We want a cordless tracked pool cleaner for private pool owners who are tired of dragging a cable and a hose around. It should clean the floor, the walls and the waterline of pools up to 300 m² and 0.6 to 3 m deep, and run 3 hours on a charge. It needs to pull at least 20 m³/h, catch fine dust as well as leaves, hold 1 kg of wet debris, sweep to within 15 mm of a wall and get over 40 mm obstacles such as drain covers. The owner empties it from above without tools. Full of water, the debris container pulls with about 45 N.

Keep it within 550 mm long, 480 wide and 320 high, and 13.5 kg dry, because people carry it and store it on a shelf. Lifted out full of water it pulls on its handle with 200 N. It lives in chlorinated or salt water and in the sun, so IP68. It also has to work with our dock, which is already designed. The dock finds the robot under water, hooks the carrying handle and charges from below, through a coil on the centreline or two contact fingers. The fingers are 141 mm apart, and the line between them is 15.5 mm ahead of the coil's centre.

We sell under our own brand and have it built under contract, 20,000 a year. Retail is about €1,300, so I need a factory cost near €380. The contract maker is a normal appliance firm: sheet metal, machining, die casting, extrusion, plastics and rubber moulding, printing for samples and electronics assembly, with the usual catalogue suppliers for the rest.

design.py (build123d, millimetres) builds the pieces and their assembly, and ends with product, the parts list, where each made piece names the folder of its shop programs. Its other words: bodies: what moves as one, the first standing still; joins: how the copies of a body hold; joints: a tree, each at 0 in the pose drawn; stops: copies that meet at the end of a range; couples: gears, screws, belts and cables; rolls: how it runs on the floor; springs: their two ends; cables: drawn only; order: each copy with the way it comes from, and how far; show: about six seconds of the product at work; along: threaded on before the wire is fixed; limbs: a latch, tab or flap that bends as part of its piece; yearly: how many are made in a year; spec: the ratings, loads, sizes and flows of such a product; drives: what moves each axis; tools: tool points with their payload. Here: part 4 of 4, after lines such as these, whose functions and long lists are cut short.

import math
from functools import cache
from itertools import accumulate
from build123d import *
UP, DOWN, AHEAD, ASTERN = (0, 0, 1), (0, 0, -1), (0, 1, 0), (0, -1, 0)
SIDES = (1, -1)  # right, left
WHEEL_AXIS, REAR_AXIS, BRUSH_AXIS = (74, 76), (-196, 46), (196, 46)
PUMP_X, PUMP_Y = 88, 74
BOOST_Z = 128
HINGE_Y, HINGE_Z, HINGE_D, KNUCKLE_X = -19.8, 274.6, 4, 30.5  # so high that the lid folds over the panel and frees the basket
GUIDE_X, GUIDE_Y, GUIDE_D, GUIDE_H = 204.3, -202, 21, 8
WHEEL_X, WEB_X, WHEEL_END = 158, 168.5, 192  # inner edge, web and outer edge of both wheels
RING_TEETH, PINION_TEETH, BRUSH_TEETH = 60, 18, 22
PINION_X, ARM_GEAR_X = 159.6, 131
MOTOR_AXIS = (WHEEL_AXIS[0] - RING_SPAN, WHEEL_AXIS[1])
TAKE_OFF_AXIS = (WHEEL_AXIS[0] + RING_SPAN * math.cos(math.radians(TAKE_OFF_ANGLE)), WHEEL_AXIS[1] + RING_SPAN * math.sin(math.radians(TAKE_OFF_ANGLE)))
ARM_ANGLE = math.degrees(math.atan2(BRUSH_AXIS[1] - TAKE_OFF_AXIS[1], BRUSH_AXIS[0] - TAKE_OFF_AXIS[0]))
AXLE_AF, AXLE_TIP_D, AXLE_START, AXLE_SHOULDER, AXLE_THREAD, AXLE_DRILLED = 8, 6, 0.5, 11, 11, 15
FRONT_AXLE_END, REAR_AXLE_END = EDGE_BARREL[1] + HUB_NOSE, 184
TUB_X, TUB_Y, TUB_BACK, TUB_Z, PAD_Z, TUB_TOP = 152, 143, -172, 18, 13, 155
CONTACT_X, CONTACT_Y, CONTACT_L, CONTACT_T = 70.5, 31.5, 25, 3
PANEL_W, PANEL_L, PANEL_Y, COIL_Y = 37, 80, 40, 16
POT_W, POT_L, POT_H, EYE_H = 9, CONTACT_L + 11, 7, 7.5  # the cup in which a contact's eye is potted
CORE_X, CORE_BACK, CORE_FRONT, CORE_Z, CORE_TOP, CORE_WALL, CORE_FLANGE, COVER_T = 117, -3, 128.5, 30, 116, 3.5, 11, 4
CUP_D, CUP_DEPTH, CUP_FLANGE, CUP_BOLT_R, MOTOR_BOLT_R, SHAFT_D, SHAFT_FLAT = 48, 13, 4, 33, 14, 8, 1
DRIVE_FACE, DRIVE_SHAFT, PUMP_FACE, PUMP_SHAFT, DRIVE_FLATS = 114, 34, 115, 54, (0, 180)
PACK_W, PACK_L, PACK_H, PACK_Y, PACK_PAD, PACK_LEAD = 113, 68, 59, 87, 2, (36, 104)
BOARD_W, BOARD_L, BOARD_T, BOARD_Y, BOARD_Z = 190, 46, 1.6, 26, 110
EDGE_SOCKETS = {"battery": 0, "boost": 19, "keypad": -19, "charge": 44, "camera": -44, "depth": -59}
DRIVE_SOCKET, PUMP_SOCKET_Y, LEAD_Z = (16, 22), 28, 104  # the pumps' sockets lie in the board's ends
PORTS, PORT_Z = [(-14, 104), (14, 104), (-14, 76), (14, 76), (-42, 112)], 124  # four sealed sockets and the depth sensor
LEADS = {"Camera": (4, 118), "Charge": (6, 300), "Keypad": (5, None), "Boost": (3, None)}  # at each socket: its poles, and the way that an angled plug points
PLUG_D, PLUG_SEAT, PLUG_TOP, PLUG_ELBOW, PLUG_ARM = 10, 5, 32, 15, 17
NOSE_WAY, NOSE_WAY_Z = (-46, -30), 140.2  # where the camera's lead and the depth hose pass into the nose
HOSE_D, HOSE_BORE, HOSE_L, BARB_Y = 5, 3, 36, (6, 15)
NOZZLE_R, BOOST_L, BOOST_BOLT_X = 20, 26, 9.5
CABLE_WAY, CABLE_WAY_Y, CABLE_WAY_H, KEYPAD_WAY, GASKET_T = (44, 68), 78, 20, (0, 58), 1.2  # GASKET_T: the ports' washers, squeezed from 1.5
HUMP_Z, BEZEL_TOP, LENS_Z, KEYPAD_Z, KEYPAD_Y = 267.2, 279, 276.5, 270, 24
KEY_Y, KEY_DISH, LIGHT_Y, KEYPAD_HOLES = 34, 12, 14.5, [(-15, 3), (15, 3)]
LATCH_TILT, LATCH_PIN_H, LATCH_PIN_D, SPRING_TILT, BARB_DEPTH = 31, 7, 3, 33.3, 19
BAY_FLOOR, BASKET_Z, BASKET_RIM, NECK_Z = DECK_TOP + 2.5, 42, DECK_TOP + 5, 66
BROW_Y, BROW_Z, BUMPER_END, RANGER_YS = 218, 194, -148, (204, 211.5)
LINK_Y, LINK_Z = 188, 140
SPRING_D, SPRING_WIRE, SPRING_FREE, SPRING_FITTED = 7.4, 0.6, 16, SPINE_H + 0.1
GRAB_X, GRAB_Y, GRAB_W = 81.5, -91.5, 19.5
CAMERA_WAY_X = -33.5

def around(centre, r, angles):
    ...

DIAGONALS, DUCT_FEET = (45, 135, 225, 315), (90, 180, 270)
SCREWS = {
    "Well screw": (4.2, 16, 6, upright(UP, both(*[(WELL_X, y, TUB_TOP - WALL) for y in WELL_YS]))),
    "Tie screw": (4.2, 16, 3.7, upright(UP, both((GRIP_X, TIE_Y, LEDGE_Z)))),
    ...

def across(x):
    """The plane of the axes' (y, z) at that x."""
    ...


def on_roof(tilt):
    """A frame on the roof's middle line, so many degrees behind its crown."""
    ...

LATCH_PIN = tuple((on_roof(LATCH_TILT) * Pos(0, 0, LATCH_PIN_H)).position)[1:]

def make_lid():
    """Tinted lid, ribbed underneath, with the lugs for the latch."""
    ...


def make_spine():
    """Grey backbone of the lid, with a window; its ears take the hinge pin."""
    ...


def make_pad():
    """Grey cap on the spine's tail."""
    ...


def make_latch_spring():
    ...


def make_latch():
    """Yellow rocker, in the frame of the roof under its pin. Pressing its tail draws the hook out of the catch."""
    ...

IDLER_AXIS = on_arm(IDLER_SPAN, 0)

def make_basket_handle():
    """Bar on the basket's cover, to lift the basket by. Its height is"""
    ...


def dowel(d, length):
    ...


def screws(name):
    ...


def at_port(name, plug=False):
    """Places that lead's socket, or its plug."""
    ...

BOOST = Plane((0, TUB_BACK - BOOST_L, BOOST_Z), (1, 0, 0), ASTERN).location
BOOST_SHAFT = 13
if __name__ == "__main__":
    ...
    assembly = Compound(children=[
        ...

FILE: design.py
        make_basket_handle(),  # Basket handle-1
        make_lid(),  # Lid-1
        make_spine(),  # Spine-1
        make_pad(),  # Pad-1
        on_roof(LATCH_TILT) * make_latch(),  # Latch-1
        across(-30) * Pos(*LATCH_PIN) * dowel(LATCH_PIN_D, 60),  # Latch pin-1
        on_roof(SPRING_TILT) * make_latch_spring(),  # Latch spring-1
        across(-40) * Pos(HINGE_Y, HINGE_Z) * dowel(HINGE_D, 80),  # Hinge pin-1
        *screws("Well screw"),  # Well screw
        *screws("Tie screw"),  # Tie screw
        *screws("Flap screw"),  # Flap screw
        *screws("Strip screw"),  # Strip screw
        *screws("Rest screw"),  # Rest screw
        *screws("Skid screw"),  # Skid screw
        *screws("Support screw"),  # Support screw
        *screws("Fascia screw"),  # Fascia screw
        *screws("Bumper screw"),  # Bumper screw
        *screws("Frame screw"),  # Frame screw
        *screws("Arm screw"),  # Arm screw
        *screws("Arm cover screw"),  # Arm cover screw
        *screws("Gear screw"),  # Gear screw
        *screws("Disc screw"),  # Disc screw
        *screws("Side screw"),  # Side screw
        *screws("Core screw"),  # Core screw
        *screws("Flange screw"),  # Flange screw
        *screws("Drive screw"),  # Drive screw
        *screws("Pump screw"),  # Pump screw
        *screws("Duct screw"),  # Duct screw
        *screws("Case screw"),  # Case screw
        *screws("Board screw"),  # Board screw
        *screws("Shell screw"),  # Shell screw
        *screws("Insert screw"),  # Insert screw
        *screws("Bay screw"),  # Bay screw
        *screws("Handle screw"),  # Handle screw
        *screws("Tower screw"),  # Tower screw
        *screws("Tray screw"),  # Tray screw
        *screws("Bezel screw"),  # Bezel screw
        *screws("Spine screw"),  # Spine screw
        *screws("Pad screw"),  # Pad screw
        *screws("Grab screw"),  # Grab screw
        *screws("Sensor screw"),  # Sensor screw
        *screws("Link screw"),  # Link screw
    ])


# ================================================================ Product
def copies(name, *numbers):
    return [f"{name}-{k}" for k in numbers]


def put(names, way=None, travel=40):
    return {"put": names.split(", ") if isinstance(names, str) else names} | ({"from": list(way), "travel": travel} if way else {})


def drive_in(name, keep=lambda at: True):
    """The steps that drive the screws of that name, those that point one way together."""
    _, length, _, places = SCREWS[name]
    chosen = [(k, way) for k, (at, way) in enumerate(places, 1) if keep(at)]
    return [put(copies(name, *[k for k, w in chosen if w == way]), [-v for v in way], length + 4) for way in dict.fromkeys(w for _, w in chosen)]


def group(name, *steps):
    return {"group": name, "steps": list(steps)}


def each_side(steps):
    """steps(number, hand, way out, way in), for the right side and then the left."""
    return [step for k, hand, s in ((1, "Right", 1), (2, "Left", -1)) for step in steps(k, hand, (s, 0, 0), (-s, 0, 0))]


def motor_unit(k, motor, out, back):
    """The bearing goes onto the shaft first: its inner ring stands on a hollow anvil, and the shaft is drawn in to a stop by its tapped end, so no force passes through balls or motor."""
    n = (k - 1) % 2 + 1
    return [group(f"motor {k}", put(f"Bearing outer ring-{k}, Bearing inner ring-{k}"), put(f"{motor}-{n}, {motor} shaft-{n}", back, 60)),
            group(f"motor unit {k}", put(f"Output housing-{k}"), put(f"Lip seal-{2 * k - 1}", back, 20), put(f"Lip seal-{2 * k}", back, 20), put(f"Housing O-ring-{k}", back, 20),
                  put(f"@motor {k}", back, 60), *[put(copies(name, *range(4 * k - 3, 4 * k + 1)), out, 30) for name in ("Sealing washer", "Motor screw")])]


def roller(name, tube, cover, hub, out, back, axle=None, clip=None, core=None):
    return group(name, put(tube), *([put(core, out, 130)] if core else []), put(f"Roller hub-{hub}", back, 20), put(f"Roller hub-{hub + 1}", out, 20), put(cover, out, 160),
                 *([put(axle, out, 220), put(clip, DOWN, 60)] if axle else []))


def cable(d, *corners):
    """A lead along those corners, each rounded to a little over three diameters."""
    points = [Vector(c) for c in corners]
    ways = [(b - a).normalized() for a, b in zip(points, points[1:])]
    through = [(points[0], ways[0])]
    for p, u, v in zip(points[1:], ways, ways[1:]):
        back = 3.2 * d * math.tan(math.radians(u.get_angle(v) / 2))
        through += [(p - u * back, u), (p + v * back, v)]
    return {"d": d, "finish": "black rubber", "through": [["frame", list(p), list(way)] for p, way in through + [(points[-1], ways[-1])]]}


def socket(name):
    return EDGE_SOCKETS[name], BOARD_Y + BOARD_L / 2, LEAD_Z


def to_port(name):
    """From the main board's socket to the back of a sealed one."""
    (x, y, _), port = socket(name.lower()), at_port(name).position
    return cable(3.6, (x, y, LEAD_Z), *([(x, y + 18, LEAD_Z)] if abs(x - port.X) > 5 else []), (port.X, port.Y, LEAD_Z), port - (0, 0, 8))


def from_plug(name):
    """Where a lead leaves its plug, and a first corner straight on from there."""
    plug, elbow, top = at_port(name, True), PLUG_ELBOW - PLUG_SEAT, PLUG_TOP - PLUG_SEAT
    return [(plug * Pos(p)).position for p in ([(PLUG_ARM, 0, elbow), (PLUG_ARM + 9, 0, elbow)] if LEADS[name][1] else [(0, 0, top), (0, 0, top + 16)])]


def hinge(name, at, axis, on="frame", **more):
    return {"name": name, "type": "hinge", "on": on, "moves": name, "at": list(at), "axis": list(axis)} | more


def tapped(d, pitch, a, b, male=False):
    return {"male": male, "d": d, "pitch": pitch, "from": list(a), "to": list(b)}


BLACK, CHARCOAL, GREY, WHITE, YELLOW, BLUE, TEAL = "#141414 plastic", "#343436 plastic", "#74788a plastic", "#f2f2f2 plastic", "#f9b800 plastic", "#1478ad rubber", "#0f5468 clear"
ACETAL, FILLED, EPDM, STEEL = "acetal (POM)", "PA6-GF30", "rubber EPDM", "stainless steel 316"
MADE = {
    "Chassis": ("ABS", CHARCOAL), "Intake strip": ("ABS", CHARCOAL), "Intake lip": (EPDM, "black rubber"), "Skid panel": ("ABS", CHARCOAL), "Contact panel": ("ABS", CHARCOAL),
    "Contact": (STEEL, "stainless steel"), "Basket rest": ("ABS", CHARCOAL), "Right frame": (FILLED, CHARCOAL), "Left frame": (FILLED, CHARCOAL), "Right cover": ("ASA", CHARCOAL),
    "Left cover": ("ASA", CHARCOAL), "Drain flap": (EPDM, "black rubber"), "Guide roller": (ACETAL, CHARCOAL), "Track": ("TPU", "#232323 rubber"), "Drive wheel": (FILLED, GREY),
    "Wheel bush": (ACETAL, WHITE), "Retaining disc": (ACETAL, CHARCOAL), "Rear wheel": (FILLED, BLACK), "Rear bush": (ACETAL, BLACK), "Drive pinion": (ACETAL, WHITE),
    "Take-off pinion": (ACETAL, WHITE), "Input gear": (ACETAL, WHITE), "Idler gear": (ACETAL, WHITE), "Brush gear": (ACETAL, WHITE), "Right arm": (FILLED, CHARCOAL),
    "Left arm": (FILLED, CHARCOAL), "Right arm cover": (FILLED, CHARCOAL), "Left arm cover": (FILLED, CHARCOAL), "Centre support": (ACETAL, CHARCOAL),
    "Front axle": (STEEL, "stainless steel"), "Rear axle": (STEEL, "stainless steel"), "Front tube": ("PVC", BLACK), "Edge tube": ("PVC", BLACK), "Rear tube": ("PVC", BLACK),
    "Roller hub": ("ABS", BLACK), "Right front sleeve": (EPDM, BLUE), "Left front sleeve": (EPDM, BLUE), "Right edge brush": (EPDM, BLUE), "Left edge brush": (EPDM, BLUE),
    "Rear sleeve": (EPDM, BLUE), "Core box": ("PC-ABS", BLACK), "Core seal": (EPDM, "black rubber"), "Core cover": ("PC-ABS", BLACK), "Output housing": (FILLED, CHARCOAL),
    "Impeller": (FILLED, CHARCOAL), "Duct": ("ABS", BLACK), "Guard": ("PP", "#16424e plastic"), "Battery pad": ("foam", "dark grey foam"), "Battery case": ("ABS", GREY),
    "Main board": ("FR4", "green"), "Propeller": (FILLED, CHARCOAL), "Bumper": ("ASA", WHITE), "Fascia": ("ASA", CHARCOAL), "Nose float": ("foam", "dark grey foam"), "Deck float": ("foam", "dark grey foam"), "Deck": ("ASA", BLACK),
    "Basket bay": ("ASA", "#14647c plastic"), "Shell": ("ASA", WHITE), "Side insert": ("ASA", YELLOW), "Top insert": ("PC-ABS", BLACK), "Outlet tray": ("PC", "#124656 plastic"),
    "Handle": (FILLED, "#242426 plastic"), "Bezel": ("ASA", GREY), "Lens": ("PC", BLACK), "Light bar": ("PC", "#1fd655 plastic"),
    "Key": ("TPE", "#74788a rubber"), "Keypad board": ("FR4", "green"), "Basket": ("PP", CHARCOAL), "Intake flap": ("silicone", "#d6d8da rubber"),
    "Basket cover": ("PP", BLACK), "Basket handle": ("PP", "#14647c plastic"), "Lid": ("PC", TEAL), "Spine": ("ASA", GREY), "Pad": ("ASA", GREY), "Latch": (ACETAL, YELLOW),
    "Latch spring": ("stainless steel 304", "stainless steel"),
}
DRIVE_MOTOR = "brushless geared motor 36 mm, 24 V 20 W, 27:1, 150 rpm, with Hall sensors"
PUMP_MOTOR = "brushless motor 42 mm, 24 V 40 W, 2800 rpm"
BOOST_MOTOR = "potted underwater brushless motor 24 mm, 24 V 12 W, 4000 rpm"
FACE_THREADS = [tapped(3, 0.5, (*q, 0), (*q, -7)) for q in around((0, 0), MOTOR_BOLT_R, DIAGONALS)]
BOUGHT = {
    "Drive motor": {"bought": DRIVE_MOTOR, "finish": "steel", "grams": 400, "threads": FACE_THREADS},

    "Drive motor shaft": {"bought": DRIVE_MOTOR, "finish": "stainless steel", "grams": 20, "threads": [tapped(4, 0.7, (0, 0, DRIVE_SHAFT), (0, 0, DRIVE_SHAFT - 10))]},
    "Pump motor": {"bought": PUMP_MOTOR, "finish": "steel", "grams": 420, "threads": FACE_THREADS},
    "Pump motor shaft": {"bought": PUMP_MOTOR, "finish": "stainless steel", "grams": 28, "threads": [tapped(4, 0.7, (0, 0, PUMP_SHAFT), (0, 0, PUMP_SHAFT - 10))]},
    "Boost motor": {"bought": BOOST_MOTOR, "finish": "black anodised aluminium", "grams": 45, "threads": [tapped(3, 0.5, (x, 0, -BOOST_L), (x, 0, 7 - BOOST_L)) for x in (-BOOST_BOLT_X, BOOST_BOLT_X)]},
    "Boost motor shaft": {"bought": BOOST_MOTOR, "finish": "stainless steel", "grams": 4.5, "threads": [tapped(3, 0.5, (0, 0, BOOST_SHAFT), (0, 0, BOOST_SHAFT - 10))]},
    "Battery": {"bought": "lithium-ion pack 6S3P 18650, 21.6 V 10500 mAh, with protection board and thermistor", "finish": "blue plastic", "grams": 960},
    "Charging coil": {"bought": "potted inductive charging receiver, constant current 2.5 A up to 25.6 V", "finish": BLACK, "material": "ABS", "grams": 70},
    "Camera": {"bought": "sealed camera module with vision processor and Wi-Fi/Bluetooth radio, 24 V 3 W, IPX8", "finish": BLACK, "grams": 90},
    "Right ranger": {"bought": "sealed time-of-flight ranger 3.3 V, right-looking", "finish": BLACK, "grams": 10},
    "Left ranger": {"bought": "sealed time-of-flight ranger 3.3 V, left-looking", "finish": BLACK, "grams": 10},
    "Dock link": {"bought": "potted ultrasonic modem 24 V 1 W, 10 m", "finish": BLACK, "grams": 40},
    "Depth sensor": {"bought": "pressure and temperature sensor 2 bar, 3.3 V, M12, with swivel barb", "finish": "stainless steel", "grams": 20, "threads": [tapped(12, 1.5, (0, 0, 0), (0, 0, -8), True)]},
    "Desiccant": {"bought": "self-adhesive silica gel pack 10 g", "finish": WHITE, "grams": 11},
    "Filter mesh": {"bought": "woven filter sleeve 180 micron", "material": "PP", "finish": WHITE, "grams": 12},
    "Filter pad": {"bought": "pleated nonwoven filter sleeve 20 micron, 0.15 m2", "material": "felt", "finish": "white felt", "grams": 40},
    "Lip seal": {"bought": "radial shaft seal 8x14x4", "material": "rubber NBR", "finish": "black rubber", "grams": 1},
    # The motor screws tighten on the steel ring; its rubber lip seals under their heads
    "Sealing washer": {"bought": "bonded seal M3, 3.6 x 7.5 x 1, A4 ring with NBR lip", "material": STEEL, "finish": "stainless steel", "grams": 0.2},
    "Housing O-ring": {"bought": "ORING 48x2"}, "Bearing outer ring": {"bought": "BEARING 688"}, "Bearing inner ring": {"bought": "BEARING 688"}, "Axle clip": {"bought": "DIN6799 5", "material": STEEL, "finish": "stainless steel"},
    "Gland washer": {"bought": "sealing washer for M12 ports, 12 x 16 x 1.5", "material": EPDM, "finish": "black rubber", "grams": 0.15},
    **{f"{name} socket": {"bought": f"sealed panel socket M8, {poles} poles, 3 A, IP68, M12 x 1.5, with leads", "finish": "stainless steel", "grams": 12,
                         "threads": [tapped(12, 1.5, (0, 0, 0), (0, 0, -8), True), tapped(8, 1, (0, 0, PLUG_SEAT + 6), (0, 0, PLUG_SEAT), True)]}
       for name, (poles, _) in LEADS.items()},
    **{f"{name} plug": {"bought": f"{'angled' if turn else 'straight'} moulded plug M8, {poles} poles, IP68", "finish": BLACK, "grams": 5, "threads": [tapped(8, 1, (0, 0, 0), (0, 0, 6))]} for name, (poles, turn) in LEADS.items()},
    "Depth hose": {"bought": f"silicone hose {HOSE_BORE} x {HOSE_D}, {HOSE_L} long", "material": "silicone", "finish": "white rubber", "grams": 0.5},
    "Keypad potting": {"bought": "clear polyurethane potting resin", "material": "resin", "finish": "clear", "grams": 18},
    "Contact potting": {"bought": "black polyurethane potting resin", "material": "resin", "finish": BLACK, "grams": 2},
    "Roller float": {"bought": "closed-cell foam tube 44 x 10, 106 long", "material": "foam", "finish": "dark grey foam", "grams": 8},
    # The pins are smooth where they run. A knurled end holds the idler's in the arm, and the others in the ear by which they go in; the knurls are left off
    **{name: {"bought": f"knurled pin {d} x {length}, A4, knurl {knurl} long at one end", "material": STEEL, "finish": "stainless steel", "grams": round(6.2e-3 * d * d * length, 1)}
       for name, d, length, knurl in (("Guide pin", 4, 14, 2.5), ("Idler pin", 6, 16, 2.5), ("Latch pin", 3, 60, 3), ("Hinge pin", 4, 80, 8))},
    "Flap washer": {"bought": "ISO 7093 large washer 3.2 x 9 x 0.8", "material": STEEL, "finish": "stainless steel", "grams": 0.35},
    "Axle washer": {"bought": "ISO 7093 large washer 4.3 x 12 x 1", "material": STEEL, "finish": "stainless steel", "grams": 0.8},
    "Boost screw": {"bought": "ISO7045 M3x8", "finish": "stainless steel"},
    **{name: {"bought": f"ISO 7045 pan head screw M{d} x {length}, A4, with locking patch", "material": STEEL, "finish": "stainless steel", "grams": grams, "threads": [tapped(d, pitch, (0, 0, 0), (0, 0, -length), True)]}
       for name, d, pitch, length, grams in (("Axle screw", 4, 0.7, 10, 1.8), ("Shaft screw", 4, 0.7, 10, 1.8), ("Propeller screw", 3, 0.5, 8, 0.8), ("Motor screw", 3, 0.5, 10, 0.9))},
    **{name: {"bought": f"TAPPING {d}x{length}", "finish": "stainless steel"} for name, (d, length, _, _) in SCREWS.items()},
}
PIECES = {name: {"folder": name.lower().replace(" ", "_").replace("-", "_"), "material": material, "finish": finish} for name, (material, finish) in MADE.items()} | BOUGHT
PIECES["Core cover"]["threads"] = [tapped(12, 1.5, (*q, PORT_Z), (*q, CORE_TOP)) for q in PORTS]
for name, end in (("Front axle", FRONT_AXLE_END), ("Rear axle", REAR_AXLE_END)):
    PIECES[name]["threads"] = [tapped(4, 0.7, (0, 0, end), (0, 0, end - AXLE_THREAD))]

ROLL = (-1, 0, 0)  # turning about this drives the robot ahead
BODIES, JOINS, JOINTS, COUPLES, DRIVES = {"frame": ["Chassis-1"]}, [], [], [], []
for k, hand, s in ((1, "Right", 1), (2, "Left", -1)):
    side, front, edge, rear = hand.lower(), 2 * k - 1, 2 * k + 3, 2 * k + 7  # the number of each roller's inner hub
    BODIES |= {
        f"{side} motor": [f"Drive motor shaft-{k}", f"Drive pinion-{k}", f"Shaft screw-{k}", f"Bearing inner ring-{k}"],
        f"{side} wheel": [f"Drive wheel-{k}", f"Wheel bush-{k}"],
        f"{side} take-off": [f"Take-off pinion-{k}", f"Input gear-{k}", f"Gear screw-{k}"],
        f"{side} idler": [f"Idler gear-{k}"],
        f"{side} brush": [f"Brush gear-{k}", f"Front axle-{k}", f"Front tube-{k}", f"Edge tube-{k}", f"{hand} front sleeve-1", f"{hand} edge brush-1", f"Axle washer-{k}", f"Axle screw-{k}",
                          f"Axle clip-{k}", *copies("Roller hub", front, front + 1, edge, edge + 1)],
        f"{side} rear": [f"Rear wheel-{k}", f"Rear axle-{k}", f"Rear tube-{k}", f"Rear sleeve-{k}", f"Roller float-{k}", f"Axle washer-{k + 2}", f"Axle screw-{k + 2}",
                         f"Axle clip-{k + 2}", *copies("Roller hub", rear, rear + 1)],
        f"{side} pump": [f"Pump motor shaft-{k}", f"Impeller-{k}", f"Shaft screw-{k + 2}", f"Bearing inner ring-{k + 2}"],
        f"{side} guide": [f"Guide roller-{k}"]}
    JOINTS += [hinge(f"{side} {name}", (s * x, *axis), ROLL) for name, x, axis in (("motor", DRIVE_FACE, MOTOR_AXIS), ("wheel", WEB_X, WHEEL_AXIS), ("take-off", TUB_X, TAKE_OFF_AXIS),
                                                                                 ("idler", ARM_GEAR_X, IDLER_AXIS), ("brush", ARM_GEAR_X, BRUSH_AXIS), ("rear", PINION_X, REAR_AXIS))]
    JOINTS += [hinge(f"{side} pump", (s * PUMP_X, PUMP_Y, PUMP_FACE), DOWN), hinge(f"{side} guide", (s * GUIDE_X, GUIDE_Y, REAR_AXIS[1]), UP)]
    COUPLES += [{"follows": f"{side} motor", "drive": f"{side} wheel", "ratio": RING_TEETH / PINION_TEETH, "between": [f"Drive pinion-{k}", f"Drive wheel-{k}"]},
                {"follows": f"{side} take-off", "drive": f"{side} wheel", "ratio": RING_TEETH / PINION_TEETH, "between": [f"Take-off pinion-{k}", f"Drive wheel-{k}"]},
                {"follows": f"{side} idler", "drive": f"{side} take-off", "ratio": -PINION_TEETH / BRUSH_TEETH, "between": [f"Idler gear-{k}", f"Input gear-{k}"]},
                {"follows": f"{side} brush", "drive": f"{side} idler", "ratio": -1, "between": [f"Brush gear-{k}", f"Idler gear-{k}"]},
                {"follows": f"{side} rear", "drive": f"{side} wheel", "between": [f"Rear wheel-{k}", f"Drive wheel-{k}"], "belt": f"Track-{k}"}]
    DRIVES += [{"joint": f"{side} wheel", "by": [f"Drive motor-{k}", f"Drive motor shaft-{k}"], "rated": 3, "peak": 6.5, "speed": 270},
               {"joint": f"{side} pump", "by": [f"Pump motor-{k}", f"Pump motor shaft-{k}"], "rated": 0.11, "peak": 0.18, "speed": 16800}]
    # The bushes are also shut in by their neighbours; a press only seats them
    JOINS += [[f"Contact panel-{k}", "Chassis-1", "weld"], [f"Contact-{k}", f"Contact panel-{k}", "press"], [f"Contact potting-{k}", f"Contact panel-{k}", "glue"],
              [f"Drain flap-{k}", f"{hand} frame-1", "press"], [f"Guide pin-{k}", f"{hand} cover-1", "press"],
              [f"Wheel bush-{k}", f"Drive wheel-{k}", "press"], [f"Rear bush-{k}", f"{hand} frame-1", "press"], [f"Idler pin-{k}", f"{hand} arm-1", "press"], [f"Guard-{k}", f"Duct-{k}", "rests"],
              [f"Roller float-{k}", f"Rear tube-{k}", "press"], [f"Bearing inner ring-{k}", f"Drive motor shaft-{k}", "press"], [f"Bearing inner ring-{k + 2}", f"Pump motor shaft-{k}", "press"]]
    for first, pipe, cover in ((front, "Front", f"{hand} front sleeve-1"), (edge, "Edge", f"{hand} edge brush-1"), (rear, "Rear", f"Rear sleeve-{k}")):
        JOINS += [[cover, f"{pipe} tube-{k}", "press"]] + [[name, f"{pipe} tube-{k}", "glue"] for name in copies("Roller hub", first, first + 1)]
BODIES |= {"boost": ["Boost motor shaft-1", "Propeller-1", "Propeller screw-1"], "latch": ["Latch-1", "Latch pin-1"],
           "lid": ["Lid-1", "Spine-1", "Pad-1", "Hinge pin-1", "Latch spring-1", *copies("Spine screw", 1, 2), *copies("Pad screw", 1, 2)],
           "basket": ["Basket-1", "Filter mesh-1", "Filter pad-1", "Intake flap-1", "Basket cover-1", "Basket handle-1", *copies("Grab screw", 1, 2),
                      *copies("Flap washer", *range(1, 6)), *copies("Flap screw", *range(1, 6))]}
LATCH_TRAVEL, LID_TRAVEL = 9, 204.5  # open, the lid lies back on the bezel
BASKET_TILT, BASKET_LIFT = 8.5, 220  # the basket is drawn up and a little astern
BASKET_WAY = (0, -math.sin(math.radians(BASKET_TILT)), math.cos(math.radians(BASKET_TILT)))
JOINTS += [hinge("boost", BOOST.position, AHEAD), hinge("lid", (0, HINGE_Y, HINGE_Z), ROLL, range=[0, LID_TRAVEL], after={"latch": LATCH_TRAVEL}, holds_by="hand"),
           hinge("latch", (0, *LATCH_PIN), (1, 0, 0), "lid", range=[0, LATCH_TRAVEL]),
           # It has no rails: it stands on its rest with its rim in the bay, and the hand guides it
           {"name": "basket", "type": "slide", "on": "frame", "moves": "basket", "at": [0, GRAB_Y, BASKET_RIM], "axis": list(BASKET_WAY), "range": [0, BASKET_LIFT], "comes_out": True,
            "after": {"latch": LATCH_TRAVEL, "lid": LID_TRAVEL}, "holds_by": "hand"}]
DRIVES += [{"joint": "boost", "by": ["Boost motor-1", "Boost motor shaft-1"], "rated": 0.022, "peak": 0.04, "speed": 24000}]
JOINS += [[name, f"Output housing-{k}", "press"] for k in range(1, 5) for name in copies("Lip seal", 2 * k - 1, 2 * k)]
JOINS += [["Nose float-1", "Chassis-1", "glue"], ["Deck float-1", "Deck-1", "glue"], ["Keypad potting-1", "Bezel-1", "glue"], ["Keypad potting-1", "Keypad board-1", "glue"], ["Depth hose-1", "Depth sensor-1", "press"]]
JOINS += [["Charging coil-1", "Chassis-1", "glue"], ["Desiccant-1", "Core box-1", "glue"], ["Battery pad-1", "Core box-1", "glue"], ["Lens-1", "Bezel-1", "glue"], ["Light bar-1", "Bezel-1", "glue"], ["Key-1", "Bezel-1", "glue"],
          ["Filter mesh-1", "Basket-1", "weld"], ["Filter pad-1", "Filter mesh-1", "rests"], ["Basket cover-1", "Basket-1", "snap"],
          ["Latch pin-1", "Latch-1", "press"], ["Hinge pin-1", "Spine-1", "press"]]

ARM_WAY = (0, math.cos(math.radians(ARM_ANGLE)), math.sin(math.radians(ARM_ANGLE)))
POURED = {"in_place": "poured"}
ORDER = [
    *each_side(lambda k, hand, out, back: motor_unit(k, "Drive motor", out, back) + motor_unit(k + 2, "Pump motor", UP, DOWN)),
    group("core cover", put("Core cover-1"), put("@motor unit 3, @motor unit 4", UP, 80), *drive_in("Pump screw"),
          put(copies("Gland washer", *range(1, 6)), UP, 20), put([f"{name} socket-1" for name in LEADS] + ["Depth sensor-1"], UP, 20),
          put("Main board-1", DOWN, 70), *drive_in("Board screw")),
    group("core", put("Core box-1"), put("Battery pad-1, Desiccant-1", UP, 90), put("Battery-1", UP, 90), put("Battery case-1", UP, 90), *drive_in("Case screw"),
          *each_side(lambda k, hand, out, back: [put(f"@motor unit {k}", out, 120)]), *drive_in("Drive screw"), put("Core seal-1", UP, 10), put("@core cover", UP, 70), *drive_in("Flange screw"),
          put("Depth hose-1", AHEAD, 15)),
    put("Chassis-1"), put("Contact panel-1, Contact panel-2, Skid panel-1, Charging coil-1, Basket rest-1", UP, 150), put("Contact-1, Contact-2", UP, 150),
    put("Contact potting-1, Contact potting-2") | POURED, *drive_in("Skid screw"), *drive_in("Rest screw"),
    put("Intake lip-1", DOWN, 15), put("Intake strip-1", DOWN, 15), *drive_in("Strip screw"),
    put("Boost motor-1, Boost motor shaft-1", ASTERN, 60), put("Boost screw-1, Boost screw-2", AHEAD, 15), put("Propeller-1", ASTERN, 30), put("Propeller screw-1", ASTERN, 20),
    put("Bumper-1", ASTERN, 90), *drive_in("Bumper screw"), put("Nose float-1", UP, 60),
    group("fascia", put("Fascia-1"), put("Camera-1, Right ranger-1, Left ranger-1, Dock link-1", ASTERN, 80), *drive_in("Sensor screw"), *drive_in("Link screw")), put("@fascia", AHEAD, 90),
    *each_side(lambda k, hand, out, back: [
        roller(f"front roller {k}", f"Front tube-{k}", f"{hand} front sleeve-1", 2 * k - 1, out, back, f"Front axle-{k}", f"Axle clip-{k}"),
        roller(f"edge brush {k}", f"Edge tube-{k}", f"{hand} edge brush-1", 2 * k + 3, out, back),
        roller(f"rear roller {k}", f"Rear tube-{k}", f"Rear sleeve-{k}", 2 * k + 7, out, back, f"Rear axle-{k}", f"Axle clip-{k + 2}", f"Roller float-{k}"),
        group(f"arm {k}", put(f"{hand} arm-1"), put(f"Idler pin-{k}", out, 20), put(f"Input gear-{k}, Brush gear-{k}", out, 30), put(f"Idler gear-{k}", out, 30), put(f"{hand} arm cover-1", out, 10),
              *drive_in("Arm cover screw", lambda at: at[0] * out[0] > 0))]),
    group("front rollers", put("Centre support-1"), *each_side(lambda k, hand, out, back: [put(f"@front roller {k}", out, 15), put(f"@arm {k}", out, 100)])),
    put("@front rollers", ARM_WAY, 140), *drive_in("Arm screw"), put("Centre support-2", ASTERN, 90), *drive_in("Support screw"),
    *each_side(lambda k, hand, out, back: [put(f"@rear roller {k}", out, 160), put(f"{hand} frame-1", out, 45), put(f"Rear bush-{k}, Drain flap-{k}, Take-off pinion-{k}", out, 45)]),
    *drive_in("Frame screw"), *each_side(lambda k, hand, out, back: [put(f"Gear screw-{k}", back, 30)]), put("@core", UP, 135), *drive_in("Core screw"), *drive_in("Fascia screw"),
    put("Duct-1, Duct-2", UP, 50), *drive_in("Duct screw"), put("Impeller-1, Impeller-2", UP, 70), put("Shaft screw-3, Shaft screw-4", UP, 60), put("Guard-1, Guard-2", UP, 10),
    group("panel", put("Bezel-1"), put("Lens-1", UP, 10), put("Light bar-1, Key-1", UP, 10), put("Keypad board-1", DOWN, 15), put("Keypad potting-1") | POURED),
    group("top insert", put("Top insert-1"), put("@panel", UP, 20), *drive_in("Bezel screw"), put("Outlet tray-1", DOWN, 60), *drive_in("Tray screw")),
    group("top", put("Deck-1"), put("Basket bay-1, Deck float-1", UP, 100), *drive_in("Bay screw"), put("Shell-1", UP, 100), *drive_in("Shell screw"),
          *each_side(lambda k, hand, out, back: [put(f"Side insert-{k}", out, 30)]), *drive_in("Insert screw"), put("@top insert", UP, 80), *drive_in("Tower screw"), put("Handle-1", UP, 40), *drive_in("Handle screw")),
    put([f"{name} plug-1" for name in LEADS], UP, 10), put("@top", UP, 110), *drive_in("Well screw"), *drive_in("Tie screw"),
    *each_side(lambda k, hand, out, back: [
        put(f"Drive pinion-{k}", out, 60), put(f"Shaft screw-{k}", out, 60), group(f"wheel {k}", put(f"Drive wheel-{k}"), put(f"Wheel bush-{k}", back, 40)), put(f"@wheel {k}", out, 50),
        put(f"Retaining disc-{k}, Rear wheel-{k}", out, 50), put(f"@edge brush {k}", out, 70), put(copies("Axle washer", k, k + 2), out, 20), put(copies("Axle screw", k, k + 2), out, 20), put(f"Track-{k}", out, 70)]),
    *drive_in("Disc screw"),
    *each_side(lambda k, hand, out, back: [group(f"side cover {k}", put(f"{hand} cover-1"), put(f"Guide roller-{k}", out, 20), put(f"Guide pin-{k}", UP, 20)), put(f"@side cover {k}", out, 40)]),
    *drive_in("Side screw"),
    group("basket cover", put("Basket cover-1"), put("Basket handle-1", UP, 10), *drive_in("Grab screw")),
    group("basket", put("Basket-1"), put("Intake flap-1", UP, 110), put(copies("Flap washer", *range(1, 6)), UP, 110), put(copies("Flap screw", *range(1, 6)), UP, 110), put("Filter mesh-1", UP, 120), put("Filter pad-1", UP, 120), put("@basket cover", UP, 20)),
    put("@basket", BASKET_WAY, BASKET_LIFT),
    group("lid", put("Lid-1"), put("Spine-1", UP, 20), put("Pad-1", UP, 30), *drive_in("Spine screw"), *drive_in("Pad screw")),
    {"put": ["@lid"], "path": [[0, 0, 3.1], [0, -13, 0], [0, 0, 60]]}, put("Hinge pin-1", (1, 0, 0), 90), put("Latch spring-1", on_roof(SPRING_TILT).z_axis.direction, 15),
    put("Latch-1", on_roof(LATCH_TILT).z_axis.direction, 45) | {"turn": {"at": [0, *LATCH_PIN], "axis": [1, 0, 0], "angle": LATCH_TRAVEL}}, put("Latch pin-1", (1, 0, 0), 70),
]

# Electrics
# Rails: PACK 21.6 V (18 to 25.2) from the battery through a 15 A fuse, 3.4 A mean, 8.3 A with every drive at its rating and 12.5 A at the drivers' limits;
#   VM, the same behind the load switch; CAM, from VM through a 0.5 A resettable fuse; +3V3, 0.6 A from the step-down converter, for controller and inertial unit;
#   SENSORS, 3.3 V behind a switch that limits it to 0.5 A. The key, a stall, heat or dry running drops both switches; off, the sleeping controller draws 0.1 mA.
# Battery lead: two cores of 0.75 mm2 for each pole, and one of 0.35 mm2 for the thermistor.
# Charging: 2.5 A from the coil or the contacts, each on a core and a diode of its own, through a switch that the controller shuts only on the dock, between 0 and 45 C
#   and until the pack is full. A resistor holds the contacts at 0 V in the pool.
# Power: cleaning, the pumps run at 2200 rpm (20.4 m3/h, 41 W) and the tracks at 0.2 m/s and 2 N m (21 W); camera, link and boards take 6 W. With full suction (26 m3/h, 86 W)
#   and the boost (12 W) for a tenth of the time that is 74 W, or 3 h of the pack's 227 Wh; 149 W with every drive at its rating. Full suction ends when the pack reaches 50 C.
#   Climbs run at 0.1 m/s with full suction, and at the waterline with the boost.
# Drive motors: a DRV8313 each (1.75 A, 2.5 A peak; 6.5 N m takes 2.1 A) with a shunt, commutated by the controller from the Hall sensors; one 8-core lead each.
# Pump motors and boost motor: a DRV10987 each (2 A, 3 A peak), sensorless, each on an I2C data line of its own by which the controller writes its motor's constants; 3-core leads.
# Camera: CAM and a serial line; it feeds and reads both rangers and the dock link. Depth sensor: SENSORS and I2C.
# Keypad: SENSORS, I2C for the light bar and the five mode lamps, and the key's line, which wakes the controller.
# Camera, keypad, coil and boost leads plug into sealed sockets on the core's cover, no two alike. The loops in the leads of battery, drives and keypad
#   let the cover and the top be held 70 above their seats while they are plugged.
PACK_TOP, SIDE_WAY = CORE_Z + CORE_WALL + PACK_PAD + PACK_H - 0.6, (139, 20)
CABLES = [
    cable(5, (*PACK_LEAD, PACK_TOP), (28, 112, LEAD_Z), (16, 119, LEAD_Z), (-33, 119, 99), (-33, 85, 99), (0, 85, 99), (0, 62, LEAD_Z), socket("battery")),
    cable(2, socket("depth"), (EDGE_SOCKETS["depth"] + 3, 66, LEAD_Z), (*PORTS[4], LEAD_Z), (*PORTS[4], PORT_Z + GASKET_T - 8)),
    *map(to_port, LEADS),
    cable(3.6, *from_plug("Camera"), (CAMERA_WAY_X, 136, NOSE_WAY_Z), (CAMERA_WAY_X, 191, NOSE_WAY_Z), (CAMERA_WAY_X, 191, 164), (-16, 194, 170), (-16, 194, BROW_Z - 16)),
    cable(3.6, *from_plug("Keypad"), (4, 104, 173), (4, 104, 149), (*KEYPAD_WAY, 149), (*KEYPAD_WAY, 226), (0, KEYPAD_Y, 236), (0, KEYPAD_Y, KEYPAD_Z)),
    cable(3.6, *from_plug("Charge"), (27, SIDE_WAY[1], NOSE_WAY_Z), (-SIDE_WAY[0], SIDE_WAY[1], NOSE_WAY_Z), (-SIDE_WAY[0], SIDE_WAY[1], 50), (-122, SIDE_WAY[1], 25), (-92, 4, 23), (-48, 4, 23), (-26, 10, 23)),
    cable(3.6, *from_plug("Boost"), (14, 51, 173), (14, 51, 133), (14, SIDE_WAY[1], 133), (*SIDE_WAY, 133), (*SIDE_WAY, 50), (121, SIDE_WAY[1], 26), (121, -20, 26), (126, -112, 25.5),
          (108, -134, 72), (92, -159, 112), (50, -159.5, BOOST_Z), (0, -159.5, BOOST_Z), (0, TUB_BACK, BOOST_Z)),
    cable(2, (0, LINK_Y + 4, LINK_Z + 14), (0, LINK_Y + 4, BROW_Z - 16)),
]
for s in SIDES:
    x, y = s * DRIVE_SOCKET[0], DRIVE_SOCKET[1]
    CABLES += [cable(3.6, (s * 28, *MOTOR_AXIS), (x, *MOTOR_AXIS), (x, 38, 50), (x, 9, 50), (x, 9, 76), (x, y, 92), (x, y, 101)),
               cable(3, (s * 105, PUMP_Y - 11.4, LEAD_Z), (s * 106, PUMP_SOCKET_Y, LEAD_Z), (s * BOARD_W / 2, PUMP_SOCKET_Y, LEAD_Z)),
               cable(2, (s * 55, 199, BROW_Z + 8), (s * 55, 191, BROW_Z + 8), (s * 22, 191, BROW_Z + 8)),
               cable(2, (s * CONTACT_X, CONTACT_Y, PAD_Z + 1 + EYE_H), (s * 50, CONTACT_Y, PAD_Z + 1 + EYE_H), (s * 26, COIL_Y + 9, PAD_Z + 9.5))]

product = {
    "name": "Cordless tracked pool cleaner", "yearly": 20000, "pieces": PIECES, "bodies": BODIES, "joins": JOINS, "joints": JOINTS, "couples": COUPLES, "drives": DRIVES,
    "springs": [{"copy": "Latch spring-1", "from": ["lid", on_roof(SPRING_TILT).position], "to": ["latch", (on_roof(SPRING_TILT) * Pos(0, 0, SPRING_FITTED)).position]}],
    "rolls": {"along": list(AHEAD), "wheels": [["right rear", "Rear sleeve-1"]], "driven_by": "right rear"},
    "limbs": [{"name": "key", "of": "Key-1", "box": [[-4, KEY_Y - 4, KEYPAD_Z], [4, KEY_Y + 4, BEZEL_TOP + 1]], "at": [0, KEY_Y - KEY_DISH / 2, BEZEL_TOP], "axis": ROLL, "range": [0, 5.2]}],  # its membrane gives
    "cables": CABLES, "order": ORDER,
    "show": [{"move": {"right wheel": 240, "left wheel": 240, "right pump": 2160, "left pump": 2160, "boost": 2160}, "seconds": 2.5, "steady": True},
             {"move": {"latch": LATCH_TRAVEL}, "seconds": 0.2}, {"move": {"lid": LID_TRAVEL}, "seconds": 0.9}, {"move": {"basket": BASKET_LIFT}, "seconds": 0.8},
             {"move": {"basket": 0}, "seconds": 0.7}, {"move": {"lid": 0}, "seconds": 0.8}, {"move": {"latch": 0}, "seconds": 0.2}],
    "stops": [{"joint": "lid", "at": 0, "between": ["Lid-1", "Basket bay-1"]}, {"joint": "lid", "at": LID_TRAVEL, "between": ["Spine-1", "Bezel-1"]},
              {"joint": "basket", "at": 0, "between": ["Basket-1", "Basket bay-1"]}],
    "tools": [{"on": "Basket-1", "at": [0, GRAB_Y, BASKET_Z + 30], "payload_kg": 1}],  # wet debris
    "spec": {"size": [484, 430, None], "volts": 21.6, "watts": 74, "ip": 68, "run_hours": 3,  # watts: the mean over a cleaning run
             "loads": [{"on": "Handle-1", "newtons": 200, "way": UP}, {"on": "Basket handle-1", "newtons": 45, "way": UP}],  # each lifted out full of water
             "grams": 12000},
}
